Subject: flying scale prototype of a two-seat passenger multicopter

Hello,

We stage flight demonstrations for aircraft developers. One of them plans a two-seat passenger multicopter and needs a flying scale prototype to show investors at its own grass test field. We expect to order five a year.

It carries 1.4 kg on two side-by-side seats: scale figures and their bags. It should weigh no more than 6.8 kg ready to fly without them, and hover loaded for six minutes on at most 3 kW of drive power. The cabin is to be at least 240 mm wide, with doors that open and no cables showing outside. It must measure distance ahead and film the ground ahead.

The flying cage allows 1.4 m across the turning rotors and 0.5 m in height. For the van it must pack to 1.1 m across, without tools. It needs 50 mm under the belly and must take touchdowns at 0.7 m/s undamaged. Parked in the sun, its skin reaches 45 °C.

People stand nearby. One dead battery, motor or controller must still leave time to set it down. If flight can't go on at all, it must reach the ground at no more than 6 m/s. Our safety officer must be able to stop every rotor from a distance, whatever the flight computers are doing, and a handler must be able to make it dead by hand and see that it is.

Batteries are changed between flights, again without tools. Our chargers take 22.2 V lithium packs with XT60 plugs.

You are a prototype shop without laminating, and five a year won't carry production tooling.

Regards

The designer's answer:

**How many rotors, and what happens when some stop**

The failure clause decides the layout before the hover does. Within 1.4 m, with 60 mm between tips, four rotors could be 544 mm across and six 426 mm. Four would have 9% more disc area (4 × 272² against 6 × 213²), but a quadcopter that loses one motor comes down spinning at best. Eight fit at only 344 mm, with less area and two more drives. I take six, with neighbours turning opposite ways.

Each of three batteries feeds two opposite rotors. One common supply would be simpler, but a short in it would stop everything. If a battery fails, or a motor fails and its opposite is shut down, four rotors remain in balance. They can't yaw without tilting the craft, because each opposite pair has one rotor of each sense.

I can't see the mass target being met, so I size for 8.9 kg loaded. Each rotor then hovers at 8.9 × 9.81 / 6 = 14.6 N, or 14.7 N with the shafts' lean. For a 15 x 5.2 inch blade I estimate 5,800 rpm and 0.33 N m, to be confirmed on a thrust stand. The motor is a bought 41 x 14 mm frameless unit giving 0.024 N m per ampere, so it draws 13.8 A of a lasting 15 A. At equal thrust, torque grows with diameter: the 426 mm rotor would need 0.37 N m against a lasting 0.36. So with this motor I stay at 381 mm. Direct drive turns it fast enough, so a gearbox would only add mass.

At 7,500 rpm a rotor lifts about 24 N. Six give 1.6 times the weight. Four give 95 N against 87 N, which is enough to set down at once and no more.

Each pod is canted 3 degrees about its arm. That adds 14.7 × sin 3° × 0.45 = 0.35 N m of yaw, about as much as the rotor's own torque, for 0.1% of lift.

**Arms that stay put, blades that fold**

For the van I could hinge the arms or the blades. An arm hinge would carry the root moment, 24 N × 0.37 m = 8.9 N m. Folding blades leave the arms rigid, so the blades fold inward by hand, and the craft is then 985 mm across its pods. A 9 g blade with its centre about 90 mm out pulls 500 N at 7,500 rpm. Its 5 mm stainless pin is held below by a holder and above by a clamp. Even if the clamp gave no help, the pin would see about 140 MPa in bending. A wave washer gives the friction.

The spar is 22 x 1 mm 6061 tube: 8,900 N mm / 331 mm³ = 27 MPa at the socket's mouth. Each spar sits in a milled, slit socket between two 2 mm laser-cut plates, and two screws pinch it. The tip of an M4 screw clocks it. That screw's place differs with the rotor's sense, so a spar with the wrong cant can't be screwed in. At the tip, a dowel sets the mount's angle while the bond cures.

Leads run inside the spar in slit foam guides to a controller under each motor. The rotor's wash enters round the bell and through its six vents, passes stator and controller, and leaves by a 2.2 mm gap round the pod's bottom cap. I estimate 29 W lost and a 20 K rise; both need measuring.

**Hanging it all from a canopy**

A descent at 6 m/s with no rotors means a parachute. In the tail it would hang the cabin nose down and block the batteries' way out, so the canister stands in the middle of the hub. Its ears hold only the canister. The bridle goes to three steel posts screwed through the lower hub plate into the turned roof ring. I estimate an opening shock of up to 800 N. If one post took it all, its M4 stud would see 800 / 8.8 = 91 MPa.

Below the ring, a bent-sheet hoop and a bulkhead, both 2.5 mm 5052, run down to a milled belly plate with four solid legs. A load-bearing shell would save the frames, but its strength would rest on glue lines. Here the frames carry weight and lift, and the bonded skin takes the hub's fore-and-aft shear.

**A skin that opens where hands must go**

At five a year, skins, seats, pods and fairings are printed in PA12 and need no tools. The hub is printed with short arm roots, because with full arms it would be 780 mm across. The two panes are formed acrylic, which needs only a simple former. Behind the lower one sit a lidar and two cameras. The doors swing up 65 degrees on swan-neck arms, held shut by magnets.

The whole tail comes off after two captive thumb screws. Behind it the three 2.6 Ah packs slide under the floor, each with 2.6 mm of room across and 4 mm above for swelling. A gate with two more thumb screws presses them into foam.

**Making it dead**

The stop can't depend on the flight computers. Each battery's board feeds its motors only while current flows round a loop through the arming switch and a separate stop receiver. That receiver has its own cell and radio, and it alone fires the parachute. A cut lead therefore stops two rotors. I double the cores, but the case stays open: as with a dead battery, the other four need the stronger motors and larger blades. A handler also pulls three red keys from a well in one flank, and each breaks one battery's plus.

**Building and servicing it**

Legs, tub, floor, seats and frames go onto the belly plate first, then the skins, roof ring and hub. Arms are built on the bench. In each motor the lower bearing goes in after the bell: with both already in the base, nothing could back the upper inner ring while the shaft is pressed through. With the hub lid and the parachute off, an arm can be unplugged and drawn out through its fairing. Rotors go on last, and the keys only to fly.

**Against the brief**

- Payload 1.4 kg: carried, belted to the seats.
- Empty mass 6.8 kg: missed. I estimate 7.5 kg. Carbon spars would save about 25 g each, which doesn't close the gap. Legs, belly plate and frames must be worked out lighter, without losing strength at touchdown or under the canopy. They weigh only about 0.35 + 0.4 + 0.25 = 1 kg, so that can't save 0.7 kg, and stronger motors add some back: would a heavier craft do?
- Hover six minutes: met on estimate. 62 A for 0.1 h is 6.2 of 7.8 Ah.
- Drive power 3 kW: met on estimate. A hover takes 62 A × 22.2 V = 1.4 kW; full power, 3 × 45 A × 22.2 V = 3.0 kW, is right at the limit.
- Cabin 240 mm: met, 275 mm. Opening doors and hidden cables: met. Distance sensing and filming: to be tested through the dark pane.
- 1.4 m across the rotors: met, 1,268 mm. Height 0.5 m: met, about 430 mm at the highest blade tip.
- Packed 1.1 m: met, 985 mm with the blades folded inward. No brake keeps the rotors turned that way, so six hook-and-loop straps, 20 x 350 mm, go in the box, one round each arm and its folded blades. They aren't in the model yet.
- Belly 50 mm: met, 54 mm under the legs' inner ends and 59 mm under the tray's screw heads.
- Touchdown 0.7 m/s: to be tested. I estimate that the legs take 0.85 m/s.
- 45 °C: the fairings grow about 0.7 mm along the spars into a 1.3 mm gap. Met there; pack temperature is to be tested, since the receiver won't arm at 45 °C or above.
- One dead battery, motor or controller: missed. There is 9% of lift in hand, briefly, and no free yaw. That is too little near people: stronger motors and larger blades on longer arms must be worked out, within 3 kW, 1.4 m across and the canister's 9 kg loaded.
- Descent 6 m/s: missed in part. Once the canopy is open it is met by the canister's rating, 5 m/s at 9 kg against 8.9 kg loaded. The height lost while it opens is to be tested. Before that, 1.8 m of free fall gives 6 m/s, with nothing left for sinking or an error in height, so I set the flight computers never to hover between 1 m and the tested opening height. Every take-off and landing still crosses that band, and a total failure there can land faster than 6 m/s: can you accept that? The legs bend in such a landing and are replaced.
- Remote stop and dead by hand: provided for; the stop circuit is tested on every craft. Three empty key sockets show the handler that the motors are dead, and the arming switch at OFF makes the parachute's trigger dead too.
- Tool-free battery change, 22.2 V and XT60: met.
- No laminating or production tooling: met, with formers for two panes.

The weakest place under the canopy's pull is the bonded top edge of the tail shell. With its 2 mm wall alone I estimate a margin of only 1.25 there, so a flange inside, under the neck ring, doubles its glued width, for about 2 × 1.25 = 2.5. It still gets a pull test first.

The model below doesn't have the lighter parts yet, nor the stronger motors with their larger blades and longer arms. It can't be released until these are settled and tested, the glued edge has passed its pull test, the height lost while the canopy opens has set the hover limit, and you have accepted any miss that remains.

design.py (build123d, millimetres) builds the pieces and their assembly, and ends with product, the parts list, where each made piece names the folder of its shop programs. Its other words: bodies: what moves as one, the first standing still; joins: how the copies of a body hold; joints: a tree, each at 0 in the pose drawn; stops: copies that meet at the end of a range; cables: drawn only; order: each copy with the way it comes from, and how far; show: about six seconds of the product at work; carries: the load of its use; yearly: how many are made in a year; spec: the ratings, loads, sizes and flows of such a product; drives: what moves each axis; tools: tool points with their payload; balances: it walks, flies, swims or balances. Part 1 of 4:

FILE: design.py
"""EVTOL, flying scale prototype: a two-seat cabin under six direct-driven rotors. The nose points to -y."""

from functools import cache
from math import asin, cos, degrees, hypot, radians, sin, tan

from build123d import *


SIDES = (-1, 1)
ON_BASE = (Align.CENTER, Align.CENTER, Align.MIN)
M2_5_CLEAR, M3_CORE, M3_CLEAR, M3_SINK, M3_CLINCH, M3_INSERT, M4_CORE, M4_CLEAR = 2.9, 2.5, 3.4, 6.8, 4.2, 4, 3.3, 4.5
DOWEL_D, DOWEL_L, DOWEL_SEAT_D = 3, 6, 2.98  # ISO 2338
THUMB_L, THUMB_GRIP, THUMB_BOSS_D, KEEPER_ROOM = 14, 9, 14, (6, 5)  # captive DIN 464 screws; the room for the retaining ring: across, deep
LEAD_WAY_D = 10.5  # passes a signal lead's plug
WASHER_T, M4_WASHER_T, WAVE_T = 0.5, 0.8, 0.5
LEAD_IN, SMALL_EDGE = 0.5, 0.3
SEAM, BOND = 0.1, 0.15  # glue lines: edge to edge, and in a lap

# Cabin skin: height, half width, half length
CABIN = [(66, 70, 163), (80, 94, 193), (96, 111, 212), (118, 126, 225), (144, 134.5, 228), (172, 137.5, 219), (200, 134, 200), (226, 126, 174), (252, 111, 136), (274, 92, 92), (280, 85, 77)]
WALL, LAP, LAP_DEPTH, SILL_T = 2, 5, 3.6, 2.4
CABIN_BOTTOM, CABIN_TOP = 72, 274
WAIST = Plane((0, 0, 173.5), z_dir=(0, -tan(radians(13)), 1))
PILLAR = {s: Plane((s * 113, -124, 172), z_dir=(s, 0.48, -0.16)) for s in SIDES}
PILLAR_W, BAND_H, BAND_PROUD = 8, 8.5, 0.6
CHIN_Y = -98
SMILE = [(82, 126), (80, 115), (64, 105), (36, 97), (0, 94)]  # half of the lidar window: x, z
CHEEK_TOP = [(34, 26), (8, 27), (-32, 20), (-46, 11), (-54, -4)]  # camera window, as its camera sees it: outboard, up
CHEEK_BOTTOM = [(-54, -4), (-36, -3), (3, -7), (20, -6), (37, 2), (42, 14), (34, 26)]
GLASS_T = 2
SCREEN_X, SCREEN_BACK = 113, -26  # trimmed edges behind the surround
VISOR_X, VISOR_BACK, VISOR_BOTTOM, CHIN_LAP_TOP = 98, -108, 75, 112  # trimmed edges behind the chin
PANE_JOINT = WAIST.offset(-BAND_H / 2)  # the two panes meet behind the middle of the silver band, and both are bonded to it
DOOR_X, DOOR_BACK, DOOR_GAP, DOOR_SWING = 103, 62, 0.4, 65
DOOR_CATCH_X, DOOR_CATCH_Z, CATCH_D = 131, 185, 9
CUP_AT, CUP_W, CUP_H, CUP_LIP, CUP_WALL = (115, 24, 191), 26, 20, 7, 1.5  # the door's finger cup: floor, middle, lower edge
TAIL_HATCH_Y, TAIL_TIE_W, SKIRT_H = 104, 16, 3
TAIL_RIM_T, TAIL_RIM_FRONT = 1.6, -17  # the tail shell's flange under the neck ring: it clears the bulkhead's top and the screen's pillars
TAIL_SCREW, TAIL_INSERT_L = (110, 118, 165), 5  # on the face of the tub's lug
TAIL_LUG = [(-7, 7), (0, 7), (0, -14.5), (10, -14.5), (13.5, -24), (4, -24), (-7, -14)]  # from the screw: outboard, aft
TAIL_VENT, TAIL_VENT_Z, TAIL_VENT_PITCH = (40, 3.5), 112, 8
WELL_X, WELL_Y, WELL_W, WELL_BOTTOM, WELL_TOP, WELL_R = 106, 73.5, 33, 111, 182, 6  # in the right flank, for the arming switch and the three power keys
SWITCH_Z, SWITCH_BUSH_D, SWITCH_BUSH_L, SWITCH_BODY, SWITCH_LUG_L, SWITCH_PITCH = 121, 6, 7, (13, 22, 10), 5, 4.8
POWER_KEY_Z, POWER_KEY_PITCH, POWER_KEY_L, POWER_KEY_EYE = 139, 17, 12, (16, 10, 4)  # its eye: outside, inside, thick
PANEL_FLANGE, PANEL_SCREW_PITCH, PANEL_DEPTH, PANEL_PLAY = (34, 15.5, 4), 25, 14, 0.3  # XT60E-F panel socket
MAGNET_D, MAGNET_T, MAGNET_SEAT_D = 6, 3, 6.25  # a pair holds about 8 N

# Belly plate and legs
BELLY_Z, DECK_Z, STEP_Z, POCKET_Z = 62, 67, 68, 63.5
BELLY_RIM, BELLY_FOOT, BELLY_ROOM = (85, 182), (81, 178), (77, 173)  # half axes
BELLY_CHAMFER, BELLY_POCKET_R, BELLY_GROOVE_W, BELLY_GROOVE_DEPTH = 1.5, 7, 1.5, 1
BELLY_POCKETS = [(0, 81, 108, 46), (0, 149, 50, 26), (0, 121, 32, 22), (0, -118, 26, 36)]  # x, y, width, length
BAY_W, BAY_L, BAY_Y, BAY_R = 114, 132, -21, 3.2  # opening under the battery bay
TRAY_W, TRAY_L, TRAY_T, LINER_T = 118, 138, 1.5, 8
TRAY_SCREWS = [(s * 61, y) for s in SIDES for y in (-62, 18)]
LEG_Y, LEG_SPLAY, LEG_T, PAD_T = 103, 30, 16, 1
LEG_OUTER = [(58, PAD_T), (134, PAD_T), (134, 37), (74, BELLY_Z), (22, BELLY_Z)]
LEG_INNER = [(22, 54), (71, 54), (122, 30), (122, 15), (68, 15), (58, 8)]
LEG_R, LEG_BEVEL, LEG_EDGE = 3.5, 4, 1
LEG_ROUNDED = [*LEG_OUTER[1:3], *LEG_INNER[1:4]]
LEG_SCREWS, LEG_SINK, LEG_HEAD_SUNK = (30, 46), 10, 0.5
PAD_L, PAD_W, PAD_U = 68, 13, 95

# Frames of bent sheet
FRAME_T, FRAME_R, TAB_L = 2.5, 2.5, 17
ROOF_SCREW = (45.5, 35)
ROOF_TAB_W, FOOT_TAB_W = 15, 11
BULKHEAD_Y, BULKHEAD_FOOT_X = 50.5, 65
BULKHEAD_EDGE = [(70.5, 74), (110, 110), (126, 165), (114, 225), (74, 272)]
BULKHEAD_ARCH_Z, BULKHEAD_ARCH_R, BULKHEAD_NOTCH_Z = 115, 2, 252
BULKHEAD_WINDOW = [(92, 116), (103, 122), (115, 165), (105, 219), (92, 238)]
LOOM_X, LOOM_Z, LOOM_D, UNDER_FOOTWELL_Z = 81, 104, 13, 94
LANES = [(-31, 259), (-31, 270), (-19, 263), (19, 263), (31, 270), (31, 259)]  # each arm's leads in the bulkhead's notch: x, z
COMB_W, COMB_H, COMB_Z, COMB_T, COMB_HOLE, COMB_SLIT = 96, 32, 262, 3, 6.8, 2
HOOP_Y, HOOP_LEAN, HOOP_W = -103, 15, 11
HOOP_SCREWS = [(s * 42, -117) for s in SIDES]
HOOP_EDGE = [(52, 3), (97, 42), (118, 105), (107, 162), (66, 209)]
HINGE_X, HINGE_Z, HINGE_W, HINGE_HOLE, HINGE_HUB_R = 79, 262, 14, 4.2, 6
SWAN_R, SWAN_T, SWAN_START, SWAN_END, SPOKE_T = 32.5, 6, -105, -25, 7
FINGER_ANGLE, FINGER_L, STOP_R = 143, 14, 14
DOOR_PAD = (8, 226, 246)  # front, bottom, top
DOOR_PAD_DEPTHS = (7.5, 11)  # under the skin: of the pad, of the gusset
DOUBLER, DOUBLER_T = (-20, 54, 204), 3.8  # the door is thicker round its arm: front, back, bottom

# Cockpit
FLOOR_Z, FOOTWELL_Z, FLOOR_T, FLOOR_X, FLOOR_BACK = 112, 102, 2, 76, 50
FLOOR_SCREWS = [(s * 63, y) for s in SIDES for y in (-42, 0)]
FOOT_T, CONSOLE_FOOT_T, RIB_T = 3, 6, 1.4
BATTERY, BATTERY_PITCH, BATTERY_Z = (35, 135, 35), 39, 73  # a slot leaves its bank 2.6 across and 4 above, to swell
BATTERY_LEAD_Z, PULL_TAB = 29, (20, 26, 1)
RAIL_W, RAIL_VEE, BAY_SILL_W, BAY_RAMP = 8.5, 3, 4, 1.5
TONGUE_Y, TONGUE_W, TONGUE_L, TONGUE_RAMP = -20, 18, 32, 8  # its free end, over the middle of a bank
BATTERY_PAD_W, BATTERY_PAD_T, BATTERY_PAD_SQUEEZE = 18, 6, 1.5
GATE_X, GATE_H, GATE_T, GATE_RIB_T, GATE_RIB_H = 69, 12, 3, 2, 14
SEAT_X, SEAT_Z, SEAT_PILOT, SEAT_WALL, SEAT_BOSS_D = 37, 117, 8.5, 2.2, 10
SEAT_ROWS = [(-80, 15, 82, 28, 2), (-62, 15, 92, 32, 6), (-43, 13, 95, 33, 8), (-24, 11, 95, 33, 9), (-6, 14, 128, 33, 8), (4, 30, 160, 33, 9), (10, 49, 164, 33, 10),
             (15, 68, 165, 33, 10), (20, 87, 166, 31, 8), (24, 104, 168, 20, 4), (27, 121, 172, 17, 3), (28, 134, 176, 12, 2)]  # y, z, facing, half width, bolster
SEAT_TUBES = [(x, y) for x in (-10, 10) for y in (-62, -28)]
BELT_ROWS, BELT_X, BELT_W, BELT_T, BELT_SAG, BELT_LOOP = {2: 6, 7: 0}, 22, 12, 1, 3.2, 42  # lap and chest: row and tilt
CONSOLE_SCREWS = [(s * 13, -158) for s in SIDES]
DISPLAY_WAY, COMPASS_AT, RADIO_AT = (18, -122), (-22, -165), (52, -118)
LIDAR_Y, LIDAR_Z = -182, 104
CAMERA = {s: Plane((s * 50, -137, 96), x_dir=(0.6, s * 0.45, 0), z_dir=(s * 0.45, -0.6, -0.66)) for s in SIDES}
PANEL = Plane((0, -140, 152), x_dir=(-1, 0, 0), z_dir=(0, cos(radians(30)), sin(radians(30))))
PANEL_W, PANEL_H, STICK_Y = 92, 40, -113

# Boards and avionics on the bulkhead
BOARD_W, BOARD_H, BOARD_T, BOARD_PITCH, BOARD_Z, STANDOFF_L = 54, 84, 1.6, 58, 162, 8
BOARD_HOLES = [(s * 23, t * 38) for s in SIDES for t in SIDES]
BOARD_IN, BOARD_LOOP, BOARD_SENSE, BOARD_SWITCH, BOARD_STOP, BOARD_AUX = (-10, -34), (14, -28.5), (0, -14), (-13.5, 37), (0, 37), (13, 37)
BOARD_OUT = [(s * 7.5, 11) for s in SIDES]
XT60, XT30, EC3, ROOT_PLUG = (16, 8.2, 24), (10.2, 5.2, 18), (16.8, 8.2, 24), (15, 5.5, 20)  # mated pairs
JST, JST_PH, JST_GH4, JST_GH8 = (7.4, 5.8, 10), (5.9, 4.5, 8), (8.25, 4.25, 7.3), (13.25, 4.25, 7.3)
XT60_PITCH, XT60_HOLE, XT30_PITCH, XT30_HOLE, EC3_PITCH, EC3_HOLE = 7.2, 4.5, 5, 1.8, 8.4, 4.5
XT60_PINS, MR30_PINS, TRIGGER_PINS = (2, XT60_PITCH, 3.5, 7), (3, 3.5, 2, 6), (2, 2.5, 1, 4)  # of plugs drawn on their own: poles, pitch, diameter, length
MR30, TRIGGER_PLUG, PIN_GRIP = (13.6, 5.3, 8), (8, 5.5, 5), 0.02
AVIONICS_X, MODULE_X, AVIONICS_Z, FOAM_W, FOAM_T = 62, 18.5, 226, 30, 3
COMPUTER, MODULE, JACK, JACK_PITCH = (48, 36, 9), (34, 36, 9), (8, 5, 4), (11, 12)

# Neck and hub
NECK_R, NECK_Z, NECK_BORE_R, NECK_GAP = 93, 282, 78, 0.5
ROOF_R, ROOF_TOP_R, ROOF_UNDER_Z, ROOF_RECESS_R = 82, 75, 285, 74
ROOF_PILOT_R, ROOF_PILOT_Z, ROOF_BOSS_R, ROOF_BORE_R, ROOF_LIP = 64, 289.5, 53, 44, 3
ROOF_LIP_R = NECK_BORE_R - BOND
HUB_PIN = (0, -69.5)  # clocks the hub shell on the roof ring
HUB_BOTTOM, HUB_TOP, HUB_R, HUB_FLAT_R, HUB_BLEND, HUB_WALL = 288, 337, 113, 81, 36, 1.8
LID_R, LID_Z, LID_LEDGE = 92, 333, 3.5
HATCH_R, HATCH_RING_R, HATCH_RING_Z, HATCH_TOP = 52, 64, 340, 345
HATCH_Z, HATCH_LUG_R, HATCH_LUG_T = 338, 47.5, 2.4
KEY_R, KEY_FLAT, KEY_H, KEY_PLAY = 56, 2, 2.6, 0.3  # the hatch's three keys
LIFT_TAB, LIFT_TAB_AT, LIFT_TAB_RISE, LIFT_TAB_R = (22, 20, 2.4), (0, 48.5, 341), 15, 7  # on the hatch's aft rim
PLATE_Z, PLATE_T, PLATE_R, PLATE_SCREW_R = 293, 2, 88, 48.5
PLATE_SCALLOP, PLATE_WINDOW = (99, 22), (64, 8)  # distance from the middle, radius
SOCKET_X, SOCKET_L, SOCKET_W, SOCKET_H, SOCKET_R = 73, 26, 35, 30, 2
PLAIN_SCREWS, PINCH_SCREWS = ([(x, s * 14) for x in (-8, 8)] for s in SIDES)
SOCKET_SCREWS = PLAIN_SCREWS + PINCH_SCREWS
SOCKET_SEAT_D, SLIT_Z, SLIT_W = 22.1, 14, 1
SOCKET_THREAD, SOCKET_DRILL, SOCKET_WAY, SOCKET_DEPTH = 7, 9, 18, 21
ROOT_SCREW_X, ROOT_HOLE = {1: -2, -1: 5}, 4.1  # by the rotor's sense: a spar of the other cant can't be screwed in
CHUTE_D, CHUTE_BOTTOM, CHUTE_TOP, CHUTE_SCREW_R, CHUTE_PLAY = 74, 253, 341, 43.5, 0.4
TRIGGER_ANGLE, TRIGGER_R, TRIGGER_Z, TRIGGER_WAY_R, TRIGGER_WAY_W = 105, 40.3, 334, 48.5, 4  # the firing lead's socket under the hatch, and its slot in the upper plate
POST_R, POST_D, POST_H, POST_EDGE, POST_PLAY, STUD_D, STUD_L, STUD_RUN_OUT = 48, 8, 42.5, 1, 0.3, 4, 9, 1.2  # the bridle's three anchors
EYE_ROOT, EYE_Z, EYE_T, EYE_D, EYE_SINK = 33.5, 37.5, 4, 3.5, 4.5
ROOT_PLUG_R, ROOT_PLUG_Z, RISER_R, RISER_WAY_D = 40.5, 275, 39.5, 5
ROOT_SCREWS = [(x, 0) for x in ROOT_SCREW_X.values()]
SOCKET_Z = PLATE_Z + PLATE_T
UPPER_PLATE_Z = SOCKET_Z + SOCKET_H

# Arms: lengths run along the arm from the craft's middle
ARMS = range(6)
ARM_Z, ARM_RISE, ARM_L, POD_CANT = 300, 7.5, 455, 3
ARM_ROOT_D, ARM_TIP_D, STUB_L, FAIRING_WALL, SPIGOT_L = 37, 35, 146, 1.4, 8
FAIRING_GAP = 1.3  # to the pod's neck, under the collar: room for the nylon to grow along the spar
SPAR_D, SPAR_WALL, SPAR_START, SPAR_SEAT_D = 22, 1, 64, 22.2
GUIDE_X, GUIDE_D, GUIDE_T, GUIDE_BORE, GUIDE_SLIT = (7.5, 155, 300), 21, 10, 6, 1  # foam plugs that carry the leads, from the spar's root
COLLAR_X, COLLAR_D, COLLAR_L, COLLAR_EDGE = -54, 41.5, 15, 1.2
COLLAR_BORE, COLLAR_SCREW_ANGLE = ARM_TIP_D + 0.4, 150  # set screw near the top

# Pod and drive: from where the shaft meets the arm's axis, x outward, z along the shaft
POD_SIDE = [(25.5, -21), (33, -17.5), (38.8, -10.5), (41.6, 1), (38.6, 13), (34, 21), (31.7, 28), (31.2, 34)]
POD_BOTTOM, POD_TOP, POD_MOUTH_R, POD_WALL, POD_BLEND = -22.7, 37, 27, 1.8, 3
FLUTE_PITCH, FLUTE_AT, FLUTE_SLOPE, FLUTE_ARC, FLUTE_R, FLUTE_DEPTH = 22.5, (40, -7.5), -20, 29, 3, 0.55
POD_VENT_R, POD_VENT_W = 25.6, 2.2  # the gap round the bottom cap
POD_BRIDGE, POD_BRIDGE_W, POD_BRIDGE_PITCH = [(22.5, -21.5), (25, -21.5), (25.5, -19), (28, -19), (31.5, -17), (24, -16.5)], 2.5, 45  # ribs that hold the cap across it
LAMP_D, LAMP_H = 7.5, 2.8
POD_NECK_X, POD_SCREW_X, POD_SCREW_SUNK, POD_SCREW_HOLE = -59, -52.5, 0.4, M3_CLEAR  # under the collar
HOOK_X, HOOK_W = 14, 10  # two snaps across the seam; their outlines in y and height over the pod's floor
HOOK = [(10, -0.5), (10, 2.7), (-9, 2.7), (-9, 1.8), (-7, 0.6), (-4.8, 0.6), (-4.3, 1.5), (6, 1.5), (6, -0.5)]
RIDGE = [(-0.2, -0.5), (-0.2, 0), (-2.2, 1.4), (-4.3, 1.4), (-5.1, 0), (-5.1, -0.5)]
MOUNT_D, MOUNT_START, MOUNT_SEAT, MOUNT_WALL, MOUNT_END = 28.5, -66, -32, -28, 16.5
PLATFORM_UNDER, PLATFORM_TOP, MOUNT_WAY_D, MOUNT_WAY_Z = 2, 7, 12, -4.8
MOUNT_PIN_X, MOUNT_PIN_Z, MOUNT_PIN_HOLE = -40, 8, 3.1
MOTOR_SCREWS = [(12.5 * cos(radians(a)), 12.5 * sin(radians(a))) for a in (45, 135, 225, 315)]
ESC_SCREW_X, ESC_T = 13.5, 4
ESC_SUPPLY, ESC_SIGNAL, ESC_LAMP = (-9, 0, -8), (-9, -8.5, -6), (3, -8.5, -8)  # where the leads leave its plugs
ESC_PHASES, ESC_SOCKET_L = (0, 13, -9.5), 7.5  # the mouth of the motor's socket, on its side
PILOT_D, BASE_D, BASE_BOTTOM, BASE_FLANGE_Z, BASE_TOP, BASE_SHOULDER_D, BASE_WAY_D = 14, 32, 5, 12, 30, 18, 9.5
STATOR_D, STATOR_BORE, STATOR_Z, STATOR_H, STATOR_SLOTS, POLES = 41, 15, 15.5, 14, 24, 22
STATOR_PIN_D, STATOR_PIN_L, STATOR_PIN_SEAT_D, STATOR_PIN_R, STATOR_PIN_Z, STATOR_NOTCH = 2, 4, 1.98, 8.8, 19, (2.1, 9.1)  # ISO 2338; the notch in the stator's bore: width, reach
WINDING_R, WINDING_END = 17.5, 2.5  # where the phase leads leave; how far the coils stand past the stack
BASE_PILOT_D, BASE_TUBE_D = PILOT_D - 0.05, STATOR_BORE - 0.04
BEARING_D, BEARING_W, SHAFT_D = 11, 5, 5  # 685 ZZ
BEARING_SEAT_D = BEARING_D - 0.01  # M7
SHAFT_END, SHAFT_HEAD_D, SHAFT_HEAD_T, CLIP_D, CLIP_T, CLIP_GROOVE = 2.6, 8, 2, 4, 0.7, 0.8  # DIN 6799 4
CENTRE_DEPTH, SHIM_D, SHIM_T = 1.5, 7, 0.3  # the shim is picked from 0.2 to 0.5 to set the end play
CLIP_Z = BASE_BOTTOM - SHIM_T
SHAFT_ROOT_R, BELL_LEAD_IN = 0.5, 0.8
BELL_D, BELL_SPIGOT_D, BELL_UNDER, BELL_STEP, BELL_TOP, BELL_HUB_D, BELL_BORE = 47, 44.55, 32.5, 35.5, 38, 6.8, 4.98
BELL_VENT_R, BELL_VENT_D, BELL_VENTS = 15.5, 8, (50, 90, 130, 230, 270, 310)

# Rotor head and blades
PIVOT_X, HEAD_SCREW_X, HOLDER_W, HOLDER_T, HOLDER_H = 27.5, 13, 12, 2.5, 3.8
ROOT_R, ROOT_T, PIVOT_HOLE, PIVOT_SCREW_HOLE, WAVE_GAP = 7, 3.5, 5.05, 3.2, 0.7
PIVOT_D, PIVOT_SEAT_D, PIVOT_HEAD_D, PIVOT_HEAD_T, PIVOT_SUNK, PIVOT_THREAD = 5, 4.97, 7, 1, 1.5, 7
CLAMP_W, CLAMP_T, CLAMP_POST_D, CLAMP_BOSS_D, CLAMP_BOSS_H, CLAMP_EYE_D, CLAMP_EYE_H = 9, 2, 7, 12, 2.5, 7, 1
BLADE_ROWS = [(8, 7, 0, -7, 0, 3.4), (14, 9, 0.8, -12, -2.8, 3.3), (22, 12, 1.8, -19, -6.2, 3), (92, 9, 0.4, -15, -4.4, 2), (163, 6, -0.8, -10, -2.8, 1.2)]  # from the pivot, leading edge y z, trailing edge y z, thickness
BLADE_FOLD = (123.5, 129.5)  # back to the holder, forward to the clamp's post
ROTOR_PHASE = (91, 94, 97, 78, 94, 90)
BLADE_Z = BELL_TOP + HOLDER_H + WAVE_GAP + WASHER_T + ROOT_T / 2
CLAMP_Z = BLADE_Z + ROOT_T / 2 + WASHER_T
CLAMP_POST_H = CLAMP_Z - BELL_TOP - HOLDER_T
PIVOT_L = CLAMP_Z + PIVOT_SUNK - BELL_TOP


# ---------------------------------------------------------------- places

def sense(k):
    """1 for the rotors that turn anticlockwise seen from above, -1 for the others."""
    return (-1) ** k


def bearing(k):
    return Rot(0, 0, -120 - 60 * k)


ARM_LINE = Pos(0, 0, ARM_Z) * Rot(0, -ARM_RISE, 0)
SPAR_LINE = Pos(-SOCKET_X, 0, -SOCKET_Z) * ARM_LINE * Pos(SPAR_START, 0, 0)  # the spar's inner end, seen from its socket
SPAR_L = ARM_L + MOUNT_SEAT - SPAR_START
ALONG_X, ALONG_Y, UPSIDE_DOWN = Rot(0, 90, 0), Rot(-90, 0, 0), Rot(180, 0, 0)


def arm(k):
    return bearing(k) * ARM_LINE


def socket(k):
    return bearing(k) * Pos(SOCKET_X, 0, SOCKET_Z)


def pod(k):
    """Each pod is canted about its arm, so that its thrust helps its torque in yaw."""
    return arm(k) * Pos(ARM_L, 0, 0) * Rot(sense(k) * POD_CANT, 0, 0)


def rotor(k):
    return pod(k) * Rot(0, 0, ROTOR_PHASE[k])


def blade(k, j):
    return rotor(k) * Rot(0, 0, 180 * j) * Pos(PIVOT_X, 0, BLADE_Z)


LEGS = [Pos(0, t * LEG_Y, 0) * Rot(0, 0, t * (90 - s * (90 - LEG_SPLAY))) for t in SIDES for s in SIDES]
LEG_HOLES = [tuple((leg * Pos(u, 0, 0)).position)[:2] for u in LEG_SCREWS for leg in LEGS]
BULKHEAD_SCREWS = [(s * BULKHEAD_FOOT_X, ROOF_SCREW[1]) for s in SIDES]
ROOF_SCREWS = [(s * ROOF_SCREW[0], t * ROOF_SCREW[1]) for t in SIDES for s in SIDES]
BULKHEAD = Plane.XZ.offset(-BULKHEAD_Y).location
FRAME_BEND = FRAME_R + FRAME_T
HOOP_Z = DECK_Z + FRAME_BEND * (1 - sin(radians(HOOP_LEAN)))
HOOP_L = (ROOF_UNDER_Z - FRAME_BEND - HOOP_Z + FRAME_R * sin(radians(HOOP_LEAN))) / cos(radians(HOOP_LEAN))
HOOP = Pos(0, HOOP_Y, HOOP_Z) * Rot(90 - HOOP_LEAN, 0, 0)
HINGE_Y = BULKHEAD_Y - FRAME_T - M4_WASHER_T
HINGE_FRONT = HINGE_Y - HINGE_W - M4_WASHER_T
STOP_ANGLE = FINGER_ANGLE + DOOR_SWING + degrees(asin((SWAN_T + M3_CLINCH) / 2 / STOP_R))
DOOR_STOP = (HINGE_X + STOP_R * cos(radians(STOP_ANGLE)), HINGE_Z + STOP_R * sin(radians(STOP_ANGLE)))


def polar(radius, angle):
    return radius * cos(radians(angle)), radius * sin(radians(angle))


def astern(x, z, y=BULKHEAD_Y):
    """A place on the bulkhead, facing the tail."""
    return Plane((x, y, z), x_dir=(-1, 0, 0), z_dir=(0, 1, 0)).location


BOARDS = [astern(i * BOARD_PITCH, BOARD_Z, BULKHEAD_Y - FRAME_T + STANDOFF_L) for i in (-1, 0, 1)]
LOOP_PLUG = Pos(*BOARD_LOOP) * Rot(0, 0, 90)  # on its board
PLATE_SCREWS = [polar(PLATE_SCREW_R, 90 + 120 * k) for k in range(3)]
POSTS = [Rot(0, 0, 30 + 120 * k) * Pos(POST_R, 0, SOCKET_Z) for k in range(3)]
POST_HOLES = [tuple(post.position)[:2] for post in POSTS]
TRIGGER = Rot(0, 0, TRIGGER_ANGLE) * Pos(TRIGGER_R, 0, TRIGGER_Z) * Rot(0, 0, -90)  # y points outward
PHASE_SOCKET = Pos(*ESC_PHASES) * ALONG_Y  # on the controller
STATOR_PIN = Pos(0, -STATOR_PIN_R, STATOR_PIN_Z) * ALONG_Y  # its outer end; z points to the shaft
CHUTE_SCREWS = [polar(CHUTE_SCREW_R, 90 + 120 * k) for k in range(3)]
LID_SCREWS = [polar(HATCH_LUG_R, 120 * k) for k in range(3)]
HUB_DECK_Z = UPPER_PLATE_Z + PLATE_T

# Where two magnets meet; z points into the piece that comes off
DOOR_CATCHES = [Pos(s * DOOR_CATCH_X, 0, DOOR_CATCH_Z) * Rot(0, s * 90, 0) for s in SIDES]
TOP_CATCHES = [Pos(*polar(HATCH_LUG_R, 60 + 120 * k), HATCH_Z) for k in range(3)]
CATCHES = DOOR_CATCHES + TOP_CATCHES

# Where a thumb screw enters its thread; z points to its head
TAIL_SCREWS = [Pos(s * TAIL_SCREW[0], *TAIL_SCREW[1:]) * Rot(0, s * 90, 0) for s in SIDES]
GATE_Z = BATTERY_Z + BATTERY[2] / 2
GATE_SCREWS = [astern(s * GATE_X, GATE_Z) for s in SIDES]

# On the floor of the well; z points outward
SWITCH = Pos(WELL_X, WELL_Y, SWITCH_Z) * ALONG_X
POWER_KEYS = [Plane.YZ.shift_origin((0, WELL_Y, POWER_KEY_Z + (2 - i) * POWER_KEY_PITCH)).offset(WELL_X).location for i in range(3)]
PANEL_SCREWS = [(s * PANEL_SCREW_PITCH / 2, 0) for s in SIDES]


# ---------------------------------------------------------------- cabin

@cache
def cabin(depth):
    """All that lies inside the cabin's skin by more than depth."""
    rings = []
    for k, (z, width, length) in enumerate(CABIN):
        below, above = CABIN[max(k - 1, 0)], CABIN[min(k + 1, len(CABIN) - 1)]
        inset = [depth * hypot(1, (above[i] - below[i]) / (above[0] - below[0])) for i in (1, 2)]
        rings.append(Wire([Edge.make_ellipse(length - inset[1], width - inset[0], Plane((0, 0, z), (0, 1, 0), (0, 0, 1)))]))
    return Solid.make_loft(rings)


def zone(*planes):
    """The room round the cabin that lies on the upper side of all these planes."""
    room = Solid.make_box(400, 600, 320, Plane((-200, -300, 0)))
    for plane in planes:
        room = room.split(plane, Keep.TOP)
    return room


def above(z):
    return Plane.XY.offset(z)


def behind(y):
    return Plane((0, y, 0), z_dir=(0, 1, 0))


def outboard(side, x):
    return Plane((side * x, 0, 0), z_dir=(side, 0, 0))


def skin(room, outside=0, inside=WALL):
    return (cabin(outside) & room) - cabin(inside)


def door_zone(side, gap):
    return zone(WAIST.offset(gap), PILLAR[side].offset(PILLAR_W + gap), outboard(side, DOOR_X + gap), -behind(DOOR_BACK - gap))


def wedge(width):
    """What lies ahead of both screen pillars."""
    return zone(*(-PILLAR[s].offset(width) for s in SIDES), -behind(0))


def sill(room, skirt):
    """The flange by which a lower shell stands on the belly plate; its skirt drops inside the plate's rim."""
    with BuildPart() as part:
        with BuildSketch(above(CABIN_BOTTOM)):
            Ellipse(*(v + 4 for v in BELLY_ROOM))
            Ellipse(*(v - WALL for v in BELLY_ROOM), mode=Mode.SUBTRACT)
        extrude(amount=SILL_T)
        if skirt:
            with BuildSketch(above(CABIN_BOTTOM)):
                Ellipse(*(v - 2 * BOND for v in BELLY_ROOM))
                Ellipse(*(v - WALL for v in BELLY_ROOM), mode=Mode.SUBTRACT)
            extrude(amount=-skirt)
        add(room, mode=Mode.INTERSECT)
    return part.part


def well_room(grown):
    with BuildPart() as part:
        with BuildSketch(Plane.YZ.offset(WELL_X - grown)):
            with Locations((WELL_Y, (WELL_BOTTOM + WELL_TOP) / 2)):
                RectangleRounded(WELL_W + 2 * grown, WELL_TOP - WELL_BOTTOM + 2 * grown, WELL_R + grown)
        extrude(amount=40)
    return part.part


def make_tub():
    """Both flanks, tied together just ahead of the tail hatch."""
    shown = zone(-WAIST, behind(CHIN_Y), -behind(TAIL_HATCH_Y))
    with BuildPart() as well:
        add(well_room(WALL))
        add(cabin(WALL / 2), mode=Mode.INTERSECT)
    with BuildPart() as part:
        add(skin(zone(-WAIST.offset(LAP), behind(CHIN_Y - LAP), -behind(TAIL_HATCH_Y + LAP), above(CABIN_BOTTOM)), 0, LAP_DEPTH))
        add(zone() - shown - cabin(WALL + BOND), mode=Mode.SUBTRACT)
        add(zone(-behind(CHIN_Y), above(CHIN_LAP_TOP)) + zone(-behind(CHIN_Y), -above(VISOR_BOTTOM)), mode=Mode.SUBTRACT)
        add(zone(behind(TAIL_HATCH_Y), -above(VISOR_BOTTOM)), mode=Mode.SUBTRACT)
        thin = zone(-WAIST.offset(-LAP), behind(CHIN_Y + LAP), -behind(TAIL_HATCH_Y - LAP)) + zone(-WAIST.offset(-LAP), above(CHIN_LAP_TOP), -behind(0))
        add(cabin(WALL) & thin, mode=Mode.SUBTRACT)
        add(sill(zone(behind(CHIN_Y), -behind(TAIL_HATCH_Y)), SKIRT_H))
        with BuildSketch(above(CABIN_BOTTOM)):
            Ellipse(*(v - WALL / 2 for v in BELLY_ROOM))
            with Locations((0, TAIL_HATCH_Y - TAIL_TIE_W / 2)):
                Rectangle(2 * BELLY_ROOM[0], TAIL_TIE_W, mode=Mode.INTERSECT)
        extrude(amount=-SKIRT_H)
        for s in SIDES:  # lugs for the tail hatch's screws
            with BuildSketch(above(TAIL_SCREW[2])):
                Polygon(*((s * (TAIL_SCREW[0] + x), TAIL_SCREW[1] + y) for x, y in TAIL_LUG[::-s]), align=None)
            extrude(amount=THUMB_BOSS_D / 2, both=True)
            with BuildSketch(Plane.XZ):  # and for the door's magnet
                Polygon(*((s * (DOOR_CATCH_X + x), DOOR_CATCH_Z + z) for x, z in ((0, 4.5), (-5, 4.5), (-5, -14), (4, -26), (5, -17), (0, -13))), align=None)
            extrude(amount=CATCH_D / 2, both=True)
        with Locations(*DOOR_CATCHES):
            Hole(MAGNET_SEAT_D / 2, MAGNET_T)
        with Locations(*TAIL_SCREWS):
            Hole(M3_INSERT / 2, TAIL_INSERT_L + 3)
        add(well.part)
        add(well_room(0), mode=Mode.SUBTRACT)
        with Locations(SWITCH):
            Hole(SWITCH_BUSH_D / 2 + 0.15, WALL)
        with BuildSketch(*(Plane(place) for place in POWER_KEYS)):
            Rectangle(XT60[0] + 2 * PANEL_PLAY, XT60[1] + 2 * PANEL_PLAY)
            with Locations(*PANEL_SCREWS):
                Circle(M2_5_CLEAR / 2)
        extrude(amount=-WALL, mode=Mode.SUBTRACT)
    return part.part


def thumb_screw_way():
    """The hole for a captive thumb screw, with the room in which its ring travels."""
    ring_r, depth = KEEPER_ROOM[0] / 2, KEEPER_ROOM[1]
    return turned([(0, 0), (ring_r, 0), (ring_r, depth), (M3_CLEAR / 2, depth), (M3_CLEAR / 2, THUMB_GRIP), (0, THUMB_GRIP)])


def make_tail_hatch():
    """The whole tail slides off aft: banks, boards and avionics lie open behind it"""
    tail = zone(behind(TAIL_HATCH_Y + SEAM), above(CABIN_BOTTOM))
    with BuildPart() as part:
        add(skin(tail))
        add(sill(tail, 0))
        with Locations(*TAIL_SCREWS):
            Cylinder(THUMB_BOSS_D / 2, THUMB_GRIP, align=ON_BASE)
            add(thumb_screw_way(), mode=Mode.SUBTRACT)
        with BuildSketch(Plane(astern(0, TAIL_VENT_Z, BELLY_RIM[1]))):
            with GridLocations(0, TAIL_VENT_PITCH, 1, 3):
                SlotOverall(*TAIL_VENT)
        extrude(amount=60, mode=Mode.SUBTRACT)
    return part.part


def make_chin():
    nose = zone(-behind(CHIN_Y - SEAM))
    with BuildPart() as part:
        add(skin(zone(-WAIST.offset(-BAND_H - SEAM), -behind(CHIN_Y - SEAM), above(CABIN_BOTTOM))))
        add(sill(nose, 0))
        with BuildSketch(Plane.XZ):
            with BuildLine():
                Spline(SMILE + [(-x, z) for x, z in SMILE[-2::-1]])
                Line(SMILE[0], (-SMILE[0][0], SMILE[0][1]))
            make_face()
        extrude(amount=250, dir=(0, -1, 0), mode=Mode.SUBTRACT)
        for s in SIDES:
            with BuildSketch(CAMERA[s]):
                with BuildLine():
                    for edge in (CHEEK_TOP, CHEEK_BOTTOM):
                        Spline([(s * u, v) for u, v in edge])
                make_face()
            extrude(amount=40, dir=CAMERA[s].z_dir, mode=Mode.SUBTRACT)
    return part.part


def glazing(half_width, back, bottom, top):
    with BuildPart() as part:
        add(skin(zone(*(-outboard(s, half_width) for s in SIDES), -behind(back), bottom, -top), WALL + BOND, WALL + BOND + GLASS_T))
    return part.part


def make_screen():
    """Bonded all round: to the band, the pillars and the underside of the neck ring."""
    return glazing(SCREEN_X, SCREEN_BACK, PANE_JOINT.offset(SEAM / 2), above(CABIN_TOP - SEAM))


def make_chin_window():
    """One dark pane behind the chin's three openings."""
    return glazing(VISOR_X, VISOR_BACK, above(VISOR_BOTTOM), PANE_JOINT.offset(-SEAM / 2))


def make_screen_surround():
    band = zone(WAIST.offset(-BAND_H), -WAIST, -behind(CHIN_Y - SEAM))
    pillars = (wedge(PILLAR_W) - wedge(0)) & zone(WAIST, -above(CABIN_TOP))
    with BuildPart() as part:
        add(skin(band + pillars, -BAND_PROUD))
    return part.part


def make_tail_shell():
    """Its rear edge has a lap for the tail hatch, and a flange inside doubles the glued width of its top edge."""
    room = zone(WAIST.offset(SEAM), -above(CABIN_TOP), -behind(TAIL_HATCH_Y)) - wedge(PILLAR_W + SEAM) - [door_zone(s, -SEAM) for s in SIDES]
    lap = skin(zone(WAIST.offset(LAP + 0.5), behind(TAIL_HATCH_Y - LAP), -behind(TAIL_HATCH_Y + LAP)), WALL / 2, LAP_DEPTH)
    with BuildPart() as part:
        add(lap)
        add(zone(behind(TAIL_HATCH_Y)) - cabin(WALL + BOND), mode=Mode.SUBTRACT)
        add(skin(room))
        add(skin(zone(above(CABIN_TOP - TAIL_RIM_T), -above(CABIN_TOP), behind(TAIL_RIM_FRONT)), WALL / 2, 2 * WALL))
    return part.part


def cup(height, grown):
    """A room in the right door, from the finger cup's floor outward."""
    x, y, z = CUP_AT
    with BuildPart() as part:
        with BuildSketch(Plane.YZ.offset(x - grown)):
            with Locations((y, z + height / 2)):
                RectangleRounded(CUP_W + 2 * grown, height + 2 * grown, 6 + grown)
        extrude(amount=30)
    return part.part


@cache
def make_door_right():
    """A magnet holds it shut; a finger hooks behind the lip of its cup"""
    with BuildPart() as part:
        with Locations(DOOR_CATCHES[1]):
            Cylinder(CATCH_D / 2, 10, align=ON_BASE)
            Hole(MAGNET_SEAT_D / 2, MAGNET_T)
        add(cup(CUP_H + CUP_LIP, CUP_WALL))
        add(cup(CUP_H + CUP_LIP, 0), mode=Mode.SUBTRACT)
        add(cabin(WALL / 4), mode=Mode.INTERSECT)
        add(skin(door_zone(1, DOOR_GAP)))
        add(skin(zone(behind(DOUBLER[0]), -behind(DOUBLER[1]), above(DOUBLER[2]), outboard(1, DOOR_X + 1)), WALL / 2, DOUBLER_T))
        add(cup(CUP_H, -0.2), mode=Mode.SUBTRACT)
    return part.part


def make_door_left():
    with BuildPart() as part:
        add(mirror(make_door_right(), Plane.YZ, mode=Mode.PRIVATE))
    return part.part


@cache
def make_door_arm_right():
    """Swan-neck hinge: it carries the door out and up past the roof's edge"""
    front, bottom, top = DOOR_PAD
    with BuildPart() as part:
        with BuildSketch(Plane((HINGE_X, HINGE_Y, HINGE_Z), (1, 0, 0), (0, -1, 0))):
            SlotArc(Edge.make_circle(SWAN_R, start_angle=SWAN_START, end_angle=SWAN_END), SWAN_T)
            for length, angle, width in ((SWAN_R - 1.5, SWAN_START, SPOKE_T), (FINGER_L, FINGER_ANGLE, SWAN_T)):
                SlotCenterPoint(polar(length / 2, angle), polar(length, angle), width)
            Circle(HINGE_HUB_R)
            Circle(HINGE_HOLE / 2 + 0.05, mode=Mode.SUBTRACT)
        extrude(amount=HINGE_W)
        add(cabin(DOUBLER_T + 1), mode=Mode.INTERSECT)
        for start, depth in zip((front, HINGE_Y - HINGE_W + 0.5), DOOR_PAD_DEPTHS):
            add(skin(zone(behind(start), -behind(HINGE_Y), above(bottom), -above(top), outboard(1, DOOR_X + 2)), DOUBLER_T + BOND, depth))
    return part.part


def make_door_arm_left():
    with BuildPart() as part:
        add(mirror(make_door_arm_right(), Plane.YZ, mode=Mode.PRIVATE))
    return part.part


def turned(points):
    """A solid of revolution about z from its section (radius, height)."""
    with BuildPart() as part:
        with BuildSketch(Plane.XZ):
            Polygon(*points, align=None)
        revolve(axis=Axis.Z)
    return part.part


def make_neck_ring():
    """Bonded round the roof ring's lip: the frames carry the hub's weight and lift, the shell its fore-and-aft shear."""
    top = NECK_Z - NECK_GAP
    return turned([(ROOF_R, CABIN_TOP), (NECK_R, CABIN_TOP), (NECK_R, CABIN_TOP + 1.2), (ROOF_R + 1.5, top), (NECK_BORE_R, top), (NECK_BORE_R, NECK_Z - 3)])


def make_roof_ring():
    lip_r, lip_z = ROOF_LIP_R, NECK_Z - ROOF_LIP
    with BuildPart() as part:
        with BuildSketch(Plane.XZ):
            Polygon((ROOF_BORE_R, ROOF_UNDER_Z + LEAD_IN), (ROOF_BORE_R + LEAD_IN, ROOF_UNDER_Z), (ROOF_RECESS_R, ROOF_UNDER_Z), (ROOF_RECESS_R, lip_z), (lip_r, lip_z), (lip_r, NECK_Z), (ROOF_R, NECK_Z), (ROOF_R, NECK_Z + 1), (ROOF_TOP_R, HUB_BOTTOM),
                    (ROOF_PILOT_R, HUB_BOTTOM), (ROOF_PILOT_R, ROOF_PILOT_Z), (ROOF_BOSS_R, ROOF_PILOT_Z), (ROOF_BOSS_R, PLATE_Z), (ROOF_BORE_R, PLATE_Z), align=None)
        revolve(axis=Axis.Z)
        with Locations(*((x, y, PLATE_Z) for x, y in PLATE_SCREWS)):
            Hole(1.5, 10)
        with Locations(*((x, y, PLATE_Z) for x, y in POST_HOLES)):
            Hole(STUD_D / 2, 10)
        with Locations(*((x, y, ROOF_PILOT_Z) for x, y in ROOF_SCREWS)):
            Hole(M3_CLEAR / 2, 6)
        with Locations((*HUB_PIN, HUB_BOTTOM)):
            Hole(DOWEL_SEAT_D / 2, 4)
    return part.part


# ---------------------------------------------------------------- belly and legs

FRAME_SCREWS = HOOP_SCREWS + BULKHEAD_SCREWS
BELLY_THREADS = TRAY_SCREWS + FLOOR_SCREWS + FRAME_SCREWS


def make_belly_plate():
    with BuildPart() as part:
        with BuildSketch(above(BELLY_Z)):
            Ellipse(*BELLY_FOOT)
        extrude(amount=STEP_Z - BELLY_Z)
        chamfer(part.edges().sort_by(Axis.Z)[0], BELLY_CHAMFER)
        with BuildSketch(above(STEP_Z)):
            Ellipse(*BELLY_RIM)
            Ellipse(*(v - BELLY_GROOVE_DEPTH for v in BELLY_FOOT), mode=Mode.SUBTRACT)
        extrude(amount=-BELLY_GROOVE_W, mode=Mode.SUBTRACT)
        with BuildSketch(above(STEP_Z)):
            Ellipse(*BELLY_RIM)
        extrude(amount=CABIN_BOTTOM - STEP_Z)
        with BuildSketch(above(DECK_Z)):
            Ellipse(*BELLY_ROOM)
        extrude(amount=10, mode=Mode.SUBTRACT)
        with BuildSketch(above(POCKET_Z)):
            for x, y, width, length in BELLY_POCKETS:
                with Locations((x, y)):
                    RectangleRounded(width, length, BELLY_POCKET_R)
        extrude(amount=10, mode=Mode.SUBTRACT)
        with BuildSketch(above(BELLY_Z)):
            with Locations((0, BAY_Y)):
                RectangleRounded(BAY_W, BAY_L, BAY_R)
            with Locations(*BELLY_THREADS):
                Circle(1.5)
            with Locations(*LEG_HOLES):
                Circle(2)
        extrude(amount=10, mode=Mode.SUBTRACT)
        with Locations(*(Pos(x, y, BELLY_Z) * UPSIDE_DOWN for x, y in CONSOLE_SCREWS)):
            CounterSinkHole(M3_CLEAR / 2, M3_SINK / 2, 6, 90)
    return part.part


def leg_outline():
    with BuildSketch() as outline:
        Polygon(*LEG_OUTER, *LEG_INNER, align=None)
        fillet([v for v in outline.vertices() if (round(v.X, 3), round(v.Y, 3)) in LEG_ROUNDED], LEG_R)
    return outline.sketch

def make_leg():
    """Drawn lying flat: x outward, y up."""
    outline = leg_outline()
    inner = Wire.make_polygon(LEG_INNER, close=False)
    ends = Compound([Edge.make_line(LEG_OUTER[0], LEG_INNER[-1]), Edge.make_line(LEG_OUTER[-1], LEG_INNER[0])])
    with BuildPart() as part:
        extrude(outline, LEG_T / 2, both=True)
        for size, inside in ((LEG_BEVEL, True), (LEG_EDGE, False)):
            rim = [e for e in part.edges() if abs(abs(e.center().Z) - LEG_T / 2) < 0.01]
            flat = [(e, Vector((e @ 0.5).X, (e @ 0.5).Y)) for e in rim]
            chamfer([e for e, p in flat if outline.wire().distance_to(p) < 0.01 and ends.distance_to(p) > 0.01 and (inner.distance_to(p) < 2) == inside], size)
        with Locations(*(Pos(u, LEG_INNER[0][1], 0) * Rot(90, 0, 0) for u in LEG_SCREWS)):
            CounterSinkHole(M4_CLEAR / 2, LEG_SINK / 2, 10, 90)
    return part.part


def make_foot_pad():
    with BuildPart() as part:
        with BuildSketch():
            RectangleRounded(PAD_L, PAD_W, 2)
        extrude(amount=PAD_T)
    return part.part


def make_battery_tray():
    """Closes the opening by which the seats are screwed on; it stays on when the banks are changed"""
    with BuildPart() as part:
        with BuildSketch():
            with Locations((0, BAY_Y)):
                RectangleRounded(TRAY_W, TRAY_L, 6)
            with Locations(*TRAY_SCREWS):
                RectangleRounded(12, 12, 5)
                Circle(M3_CLEAR / 2, mode=Mode.SUBTRACT)
        extrude(amount=TRAY_T)
    return part.part


def make_tray_liner():
    """Cushions the banks if the belly is struck."""
    with BuildPart() as part:
        with BuildSketch():
            RectangleRounded(BAY_W - 7, BAY_L - 9, 4)
        extrude(amount=LINER_T)
    return part.part


# ---------------------------------------------------------------- frames

# A tab: middle x, width, y where its bend starts, way along y, angle (+ folds up), flat length from the bend to its hole, hole
def hoop_tabs():
    lean, fold = radians(HOOP_LEAN), 90 - HOOP_LEAN
    foot = HOOP_Y - FRAME_BEND * cos(lean) - HOOP_SCREWS[0][1]
    head = -ROOF_SCREW[1] - (HOOP_Y + HOOP_L * sin(lean) + FRAME_R * cos(lean))
    return [(x, ROOF_TAB_W, 0, -1, fold, foot, M3_CLEAR) for x, _ in HOOP_SCREWS] + [(s * ROOF_SCREW[0], ROOF_TAB_W, HOOP_L, 1, -fold, head, M3_CLINCH) for s in SIDES]


def bulkhead_tabs():
    reach = BULKHEAD_Y - FRAME_BEND - ROOF_SCREW[1]
    return [(s * BULKHEAD_FOOT_X, FOOT_TAB_W, DECK_Z + FRAME_BEND, -1, 90, reach, M3_CLEAR) for s in SIDES] + [(s * ROOF_SCREW[0], ROOF_TAB_W, ROOF_UNDER_Z - FRAME_BEND, 1, 90, reach, M3_CLINCH) for s in SIDES]


def bent_tab(x, width, start, way, angle, reach, hole):
    up = 1 if angle > 0 else -1
    with BuildPart() as part:
        with BuildSketch(Plane.XZ):
            with Locations((0, -FRAME_R - FRAME_T / 2)):
                Rectangle(width, FRAME_T)
        revolve(axis=Axis.X, revolution_arc=abs(angle))
        with BuildSketch(Plane.XY.rotated((abs(angle), 0, 0)).offset(-FRAME_BEND)) as flange:
            Rectangle(width, TAB_L, align=(Align.CENTER, Align.MIN))
            fillet(flange.vertices().group_by(Axis.Y)[-1], 3)
            with Locations((0, reach)):
                Circle(hole / 2, mode=Mode.SUBTRACT)
        extrude(amount=FRAME_T)
    return part.part.moved(Plane((x, start, FRAME_BEND if up > 0 else -FRAME_R), (way * up, 0, 0), (0, 0, up)).location)


def arched(edge):
    """A symmetric outline whose sides are two arcs each."""
    with BuildSketch() as outline:
        with BuildLine():
            for s in SIDES:
                side = [(s * x, y) for x, y in edge]
                ThreePointArc(side[:3])
                ThreePointArc(side[2:])
            for x, y in (edge[0], edge[-1]):
                Line((-x, y), (x, y))
        make_face()
    return outline.sketch


def hoop_web():
    outline = arched(HOOP_EDGE)
    with BuildSketch() as web:
        add(outline)
        add(offset(outline, -HOOP_W, mode=Mode.PRIVATE), mode=Mode.SUBTRACT)
        for x, width, start, way, *_ in hoop_tabs():
            with Locations((x, start - way * 5)):
                Rectangle(width, 10)
    return web.sketch


def bulkhead_web():
    outline = arched(BULKHEAD_EDGE)
    with BuildSketch() as web:
        add(outline)
        for x, width, start, way, *_ in bulkhead_tabs():
            with Locations((x, start - way * 5)):
                Rectangle(width, 10)
        with Locations((0, BULKHEAD_ARCH_Z - 25)):
            RectangleRounded(2 * BULKHEAD_FOOT_X - FOOT_TAB_W, 50, BULKHEAD_ARCH_R, mode=Mode.SUBTRACT)
        with Locations((0, BULKHEAD_NOTCH_Z + 25)):
            RectangleRounded(2 * ROOF_SCREW[0] - ROOF_TAB_W, 50, 6, mode=Mode.SUBTRACT)
        for i in (-1, 0, 1):
            with Locations((i * BOARD_PITCH, BOARD_Z)):
                RectangleRounded(BOARD_W - 8, BOARD_H - 20, 6, mode=Mode.SUBTRACT)
                with Locations(*BOARD_HOLES):
                    Circle(M3_CLINCH / 2, mode=Mode.SUBTRACT)
        for s in SIDES:
            window = Face(Wire.make_polygon([(s * x, z) for x, z in BULKHEAD_WINDOW[::s]]))
            add(window.fillet_2d(3, window.vertices()), mode=Mode.SUBTRACT)
            for (x, z), d in (((LOOM_X, LOOM_Z), LOOM_D), ((HINGE_X, HINGE_Z), HINGE_HOLE), (DOOR_STOP, M3_CLINCH), ((GATE_X, GATE_Z), M3_CLINCH)):
                with Locations((s * x, z)):
                    Circle(d / 2, mode=Mode.SUBTRACT)
    return web.sketch


def frame(web, tabs):
    with BuildPart() as part:
        extrude(web, FRAME_T, dir=(0, 0, 1))
        add([bent_tab(*tab) for tab in tabs])
    return part.part


def make_front_hoop():
    return frame(hoop_web(), hoop_tabs())


def make_bulkhead():
    return frame(bulkhead_web(), bulkhead_tabs())


def make_lead_comb():
    """Spans the bulkhead's notch and keeps the leads off the metal; they are pressed down its slits with their plugs on."""
    with BuildPart() as part:
        with BuildSketch():
            with Locations((0, COMB_Z)):
                RectangleRounded(COMB_W, COMB_H, 3)
            with Locations(*LANES, (0, COMB_Z)):
                Circle(COMB_HOLE / 2, mode=Mode.SUBTRACT)
                Rectangle(COMB_SLIT, COMB_H, align=(Align.CENTER, Align.MIN), mode=Mode.SUBTRACT)
        extrude(amount=COMB_T)
    return part.part


# ---------------------------------------------------------------- cockpit

BATTERY_Y = BULKHEAD_Y - BATTERY[1] / 2
FLOOR_FRONT = BULKHEAD_Y - BATTERY[1] - BATTERY_PAD_T + BATTERY_PAD_SQUEEZE - RIB_T
SEAT_SCREWS = [(s * SEAT_X + x, y) for s in SIDES for x, y in SEAT_TUBES[::3]]
RADIO_SPOTS = [(s * RADIO_AT[0], RADIO_AT[1]) for s in SIDES]


def make_floor():
    """Under it lie three slots, open to the tail. Bevelled rails centre each bank, and a springy tongue keeps it down on them and yields as it swells."""
    length, middle = FLOOR_BACK - FLOOR_FRONT, (FLOOR_BACK + FLOOR_FRONT) / 2
    side_x = 1.5 * BATTERY_PITCH
    width, bank_top = 2 * side_x + RIB_T, BATTERY_Z + BATTERY[2]
    slots = [i * BATTERY_PITCH for i in (-1, 0, 1)]
    with BuildPart() as bevels:
        with BuildSketch(Plane.YZ):
            Polygon((FLOOR_FRONT, BATTERY_Z), (FLOOR_BACK - BAY_SILL_W, BATTERY_Z), (FLOOR_BACK - 4 * BAY_SILL_W, BATTERY_Z + RAIL_VEE), (FLOOR_FRONT, BATTERY_Z + RAIL_VEE), align=None)
        extrude(amount=side_x, both=True)
        with BuildSketch(Plane.XZ):
            with Locations(*((x, BATTERY_Z + RAIL_VEE) for x in slots)):
                Trapezoid(BATTERY_PITCH - RIB_T, RAIL_VEE, 45, rotation=180, align=(Align.CENTER, Align.MIN))
        extrude(amount=length, both=True, mode=Mode.SUBTRACT)
    with BuildPart() as part:
        with BuildSketch(above(FLOOR_Z)):
            with Locations((0, middle)):
                Rectangle(width, length)
            with Locations((0, middle - 14)):
                RectangleRounded(2 * FLOOR_X, length - 28, 10)
            with Locations(*FLOOR_SCREWS):
                Circle(3.5, mode=Mode.SUBTRACT)
            with Locations(*((x, TONGUE_Y + TONGUE_L) for x in slots)):
                Rectangle(TONGUE_W + 2, TONGUE_L + 1, align=(Align.CENTER, Align.MAX), mode=Mode.SUBTRACT)
                Rectangle(TONGUE_W, TONGUE_L, align=(Align.CENTER, Align.MAX))
        extrude(amount=FLOOR_T)
        with BuildSketch(*(Plane.YZ.offset(x) for x in slots)):
            Polygon((TONGUE_Y, FLOOR_Z), (TONGUE_Y + 1, bank_top), (TONGUE_Y + TONGUE_RAMP, bank_top), (TONGUE_Y + 2 * TONGUE_RAMP, FLOOR_Z), align=None)
        extrude(amount=TONGUE_W / 2, both=True)
        with Locations(*((s * SEAT_X + x, y, FLOOR_Z) for s in SIDES for x, y in SEAT_TUBES)):
            Cylinder(SEAT_BOSS_D / 2, SEAT_Z - FLOOR_Z, align=ON_BASE)
        with Locations(*(Pos(x, y, FLOOR_Z) * UPSIDE_DOWN for x, y in SEAT_SCREWS)):  # the heads lie sunk, away from the cells
            CounterBoreHole(1.6, 3.2, SEAT_Z - FLOOR_Z - FLOOR_T, 8)
        with BuildSketch(above(DECK_Z)):
            with Locations(*((s * side_x, middle) for s in SIDES)):
                Rectangle(RIB_T, length)
            with Locations((0, FLOOR_FRONT + RIB_T / 2)):
                Rectangle(width, RIB_T)
        extrude(amount=FLOOR_Z - DECK_Z)
        with BuildSketch(above(BATTERY_Z)):
            with Locations(*((s * BATTERY_PITCH / 2, middle) for s in SIDES)):
                Rectangle(RIB_T, length)
        extrude(amount=FLOOR_Z - BATTERY_Z)
        with BuildSketch(above(BATTERY_Z)):  # rails
            with Locations((0, middle - BAY_SILL_W / 2)):
                Rectangle(width, length - BAY_SILL_W)
            with Locations((0, middle)), GridLocations(BATTERY_PITCH, 0, 3, 1):
                Rectangle(BATTERY_PITCH - RIB_T - 2 * RAIL_W, length - 2 * RIB_T, mode=Mode.SUBTRACT)
            with Locations(*SEAT_SCREWS):
                Circle(3.5, mode=Mode.SUBTRACT)
        extrude(amount=-RIB_T)
        add(bevels.part)
        with BuildSketch(Plane.YZ):  # the sill stands on the belly plate; its ramp leads the banks in
            Polygon((FLOOR_BACK - BAY_SILL_W, DECK_Z), (FLOOR_BACK, DECK_Z), (FLOOR_BACK, BATTERY_Z - BAY_RAMP), (FLOOR_BACK - BAY_RAMP, BATTERY_Z), (FLOOR_BACK - BAY_SILL_W, BATTERY_Z), align=None)
        extrude(amount=side_x, both=True)
        with BuildSketch(above(DECK_Z)):
            for x, y in FLOOR_SCREWS:
                with Locations((x, y)):
                    Rectangle(2 * (abs(x) - side_x), 12)
                    Circle(M3_CLEAR / 2, mode=Mode.SUBTRACT)
        extrude(amount=FOOT_T)
    return part.part


def make_battery_gate():
    """Two thumb screws draw it onto the bulkhead, and it presses the three banks into their pads."""
    screws = [(s * GATE_X, 0) for s in SIDES]
    with BuildPart() as part:
        with BuildSketch():
            SlotCenterToCenter(2 * GATE_X, GATE_H)
        extrude(amount=GATE_T)
        with BuildSketch(*(Plane.XZ.offset(s * (GATE_H - GATE_RIB_T - 1) / 2) for s in SIDES)):
            Polygon(*((s * x, z) for s in SIDES for x, z in ((GATE_X - 2 * GATE_H, GATE_RIB_H), (GATE_X, GATE_T), (GATE_X, 0))[::-s]), align=None)
        extrude(amount=GATE_RIB_T / 2, both=True)
        with Locations(*screws):
            Cylinder(GATE_H / 2, THUMB_GRIP, align=ON_BASE)
            add(thumb_screw_way(), mode=Mode.SUBTRACT)
    return part.part


def make_battery_pad():
    with BuildPart() as part:
        with BuildSketch():
            RectangleRounded(BATTERY_PAD_W, BATTERY_PAD_W, 2)
        extrude(amount=BATTERY_PAD_T)
    return part.part


def seat_plane(y, z, facing):
    """Across the seat; its y points through the shell, away from the sitter."""
    return Plane((0, y, z), (1, 0, 0), (0, *polar(1, facing - 90)))


BELTS = [seat_plane(*SEAT_ROWS[row][:3]).location * Rot(-tilt, 0, 0) for row, tilt in BELT_ROWS.items()]


def seat_section(y, z, facing, half, bolster):
    plane = seat_plane(y, z, facing)
    return Wire([Edge.make_three_point_arc(*(plane.from_local_coords(p) for p in ((-half, -bolster), (0, 0), (half, -bolster))))])


def make_seat():
    """A bucket shell on four crush tubes, slotted for a lap and a chest belt."""
    shell = Solid.thicken(Shell.make_loft([seat_section(*row) for row in SEAT_ROWS]).face(), SEAT_WALL, (0, -1, -1))
    with BuildPart() as part:
        add(shell)
        for x, y in SEAT_TUBES:
            under = min(p.Z for p, _ in shell.find_intersection_points(Axis((x, y, 0), (0, 0, 1))))
            with Locations((x, y)):
                Cylinder(3.5, under + 0.7, align=ON_BASE)
                Hole(1.15, SEAT_PILOT)
        with BuildSketch(*(Plane(place * Pos(s * BELT_X, 0, 0) * ALONG_Y) for place in BELTS for s in SIDES)):
            RectangleRounded(BELT_T + 2, BELT_W + 2, 1)
        extrude(amount=12, both=True, mode=Mode.SUBTRACT)
    return part.part


def make_console():
    """Footwell, instrument panel and the bracket for lidar and cameras; undone from under the belly."""
    top, post_y = FOOTWELL_Z + FLOOR_T, CONSOLE_SCREWS[0][1]
    with BuildPart() as part:
        with BuildSketch(above(FOOTWELL_Z)):
            Polygon((-70, -102), (-70, -135), (-30, LIDAR_Y), (30, LIDAR_Y), (70, -135), (70, -102), align=None)
        extrude(amount=FLOOR_T)
        with Locations((0, post_y, DECK_Z)):
            Box(35, 14, CONSOLE_FOOT_T, align=ON_BASE)
            Box(15, 14, FOOTWELL_Z - DECK_Z, align=ON_BASE)
            Box(11, 10, top - DECK_Z, align=ON_BASE, mode=Mode.SUBTRACT)
        with Locations(*((x, y, DECK_Z) for x, y in CONSOLE_SCREWS)):
            Hole(M3_INSERT / 2, CONSOLE_FOOT_T)
        with Locations((0, LIDAR_Y + 1, LIDAR_Z)):
            Box(38, 2, 22)
        with Locations(*CAMERA.values()):
            Box(14, 15, 2.5, align=(Align.CENTER, Align.CENTER, Align.MAX))
        with BuildSketch(PANEL):
            RectangleRounded(PANEL_W, PANEL_H, 9)
        extrude(amount=-3)
        head = [PANEL.from_local_coords((0, v, -2)) for v in (10, -16)]
        with BuildSketch(Plane.YZ):
            Polygon((-170, top), (-146, top), *((p.Y, p.Z) for p in head[::-1]), align=None)
        extrude(amount=2, both=True)
        with Locations(*((x, y, top) for x, y in (DISPLAY_WAY, COMPASS_AT, (0, STICK_Y), *RADIO_SPOTS))):
            Hole(LEAD_WAY_D / 2, FLOOR_T + 0.5)
    return part.part
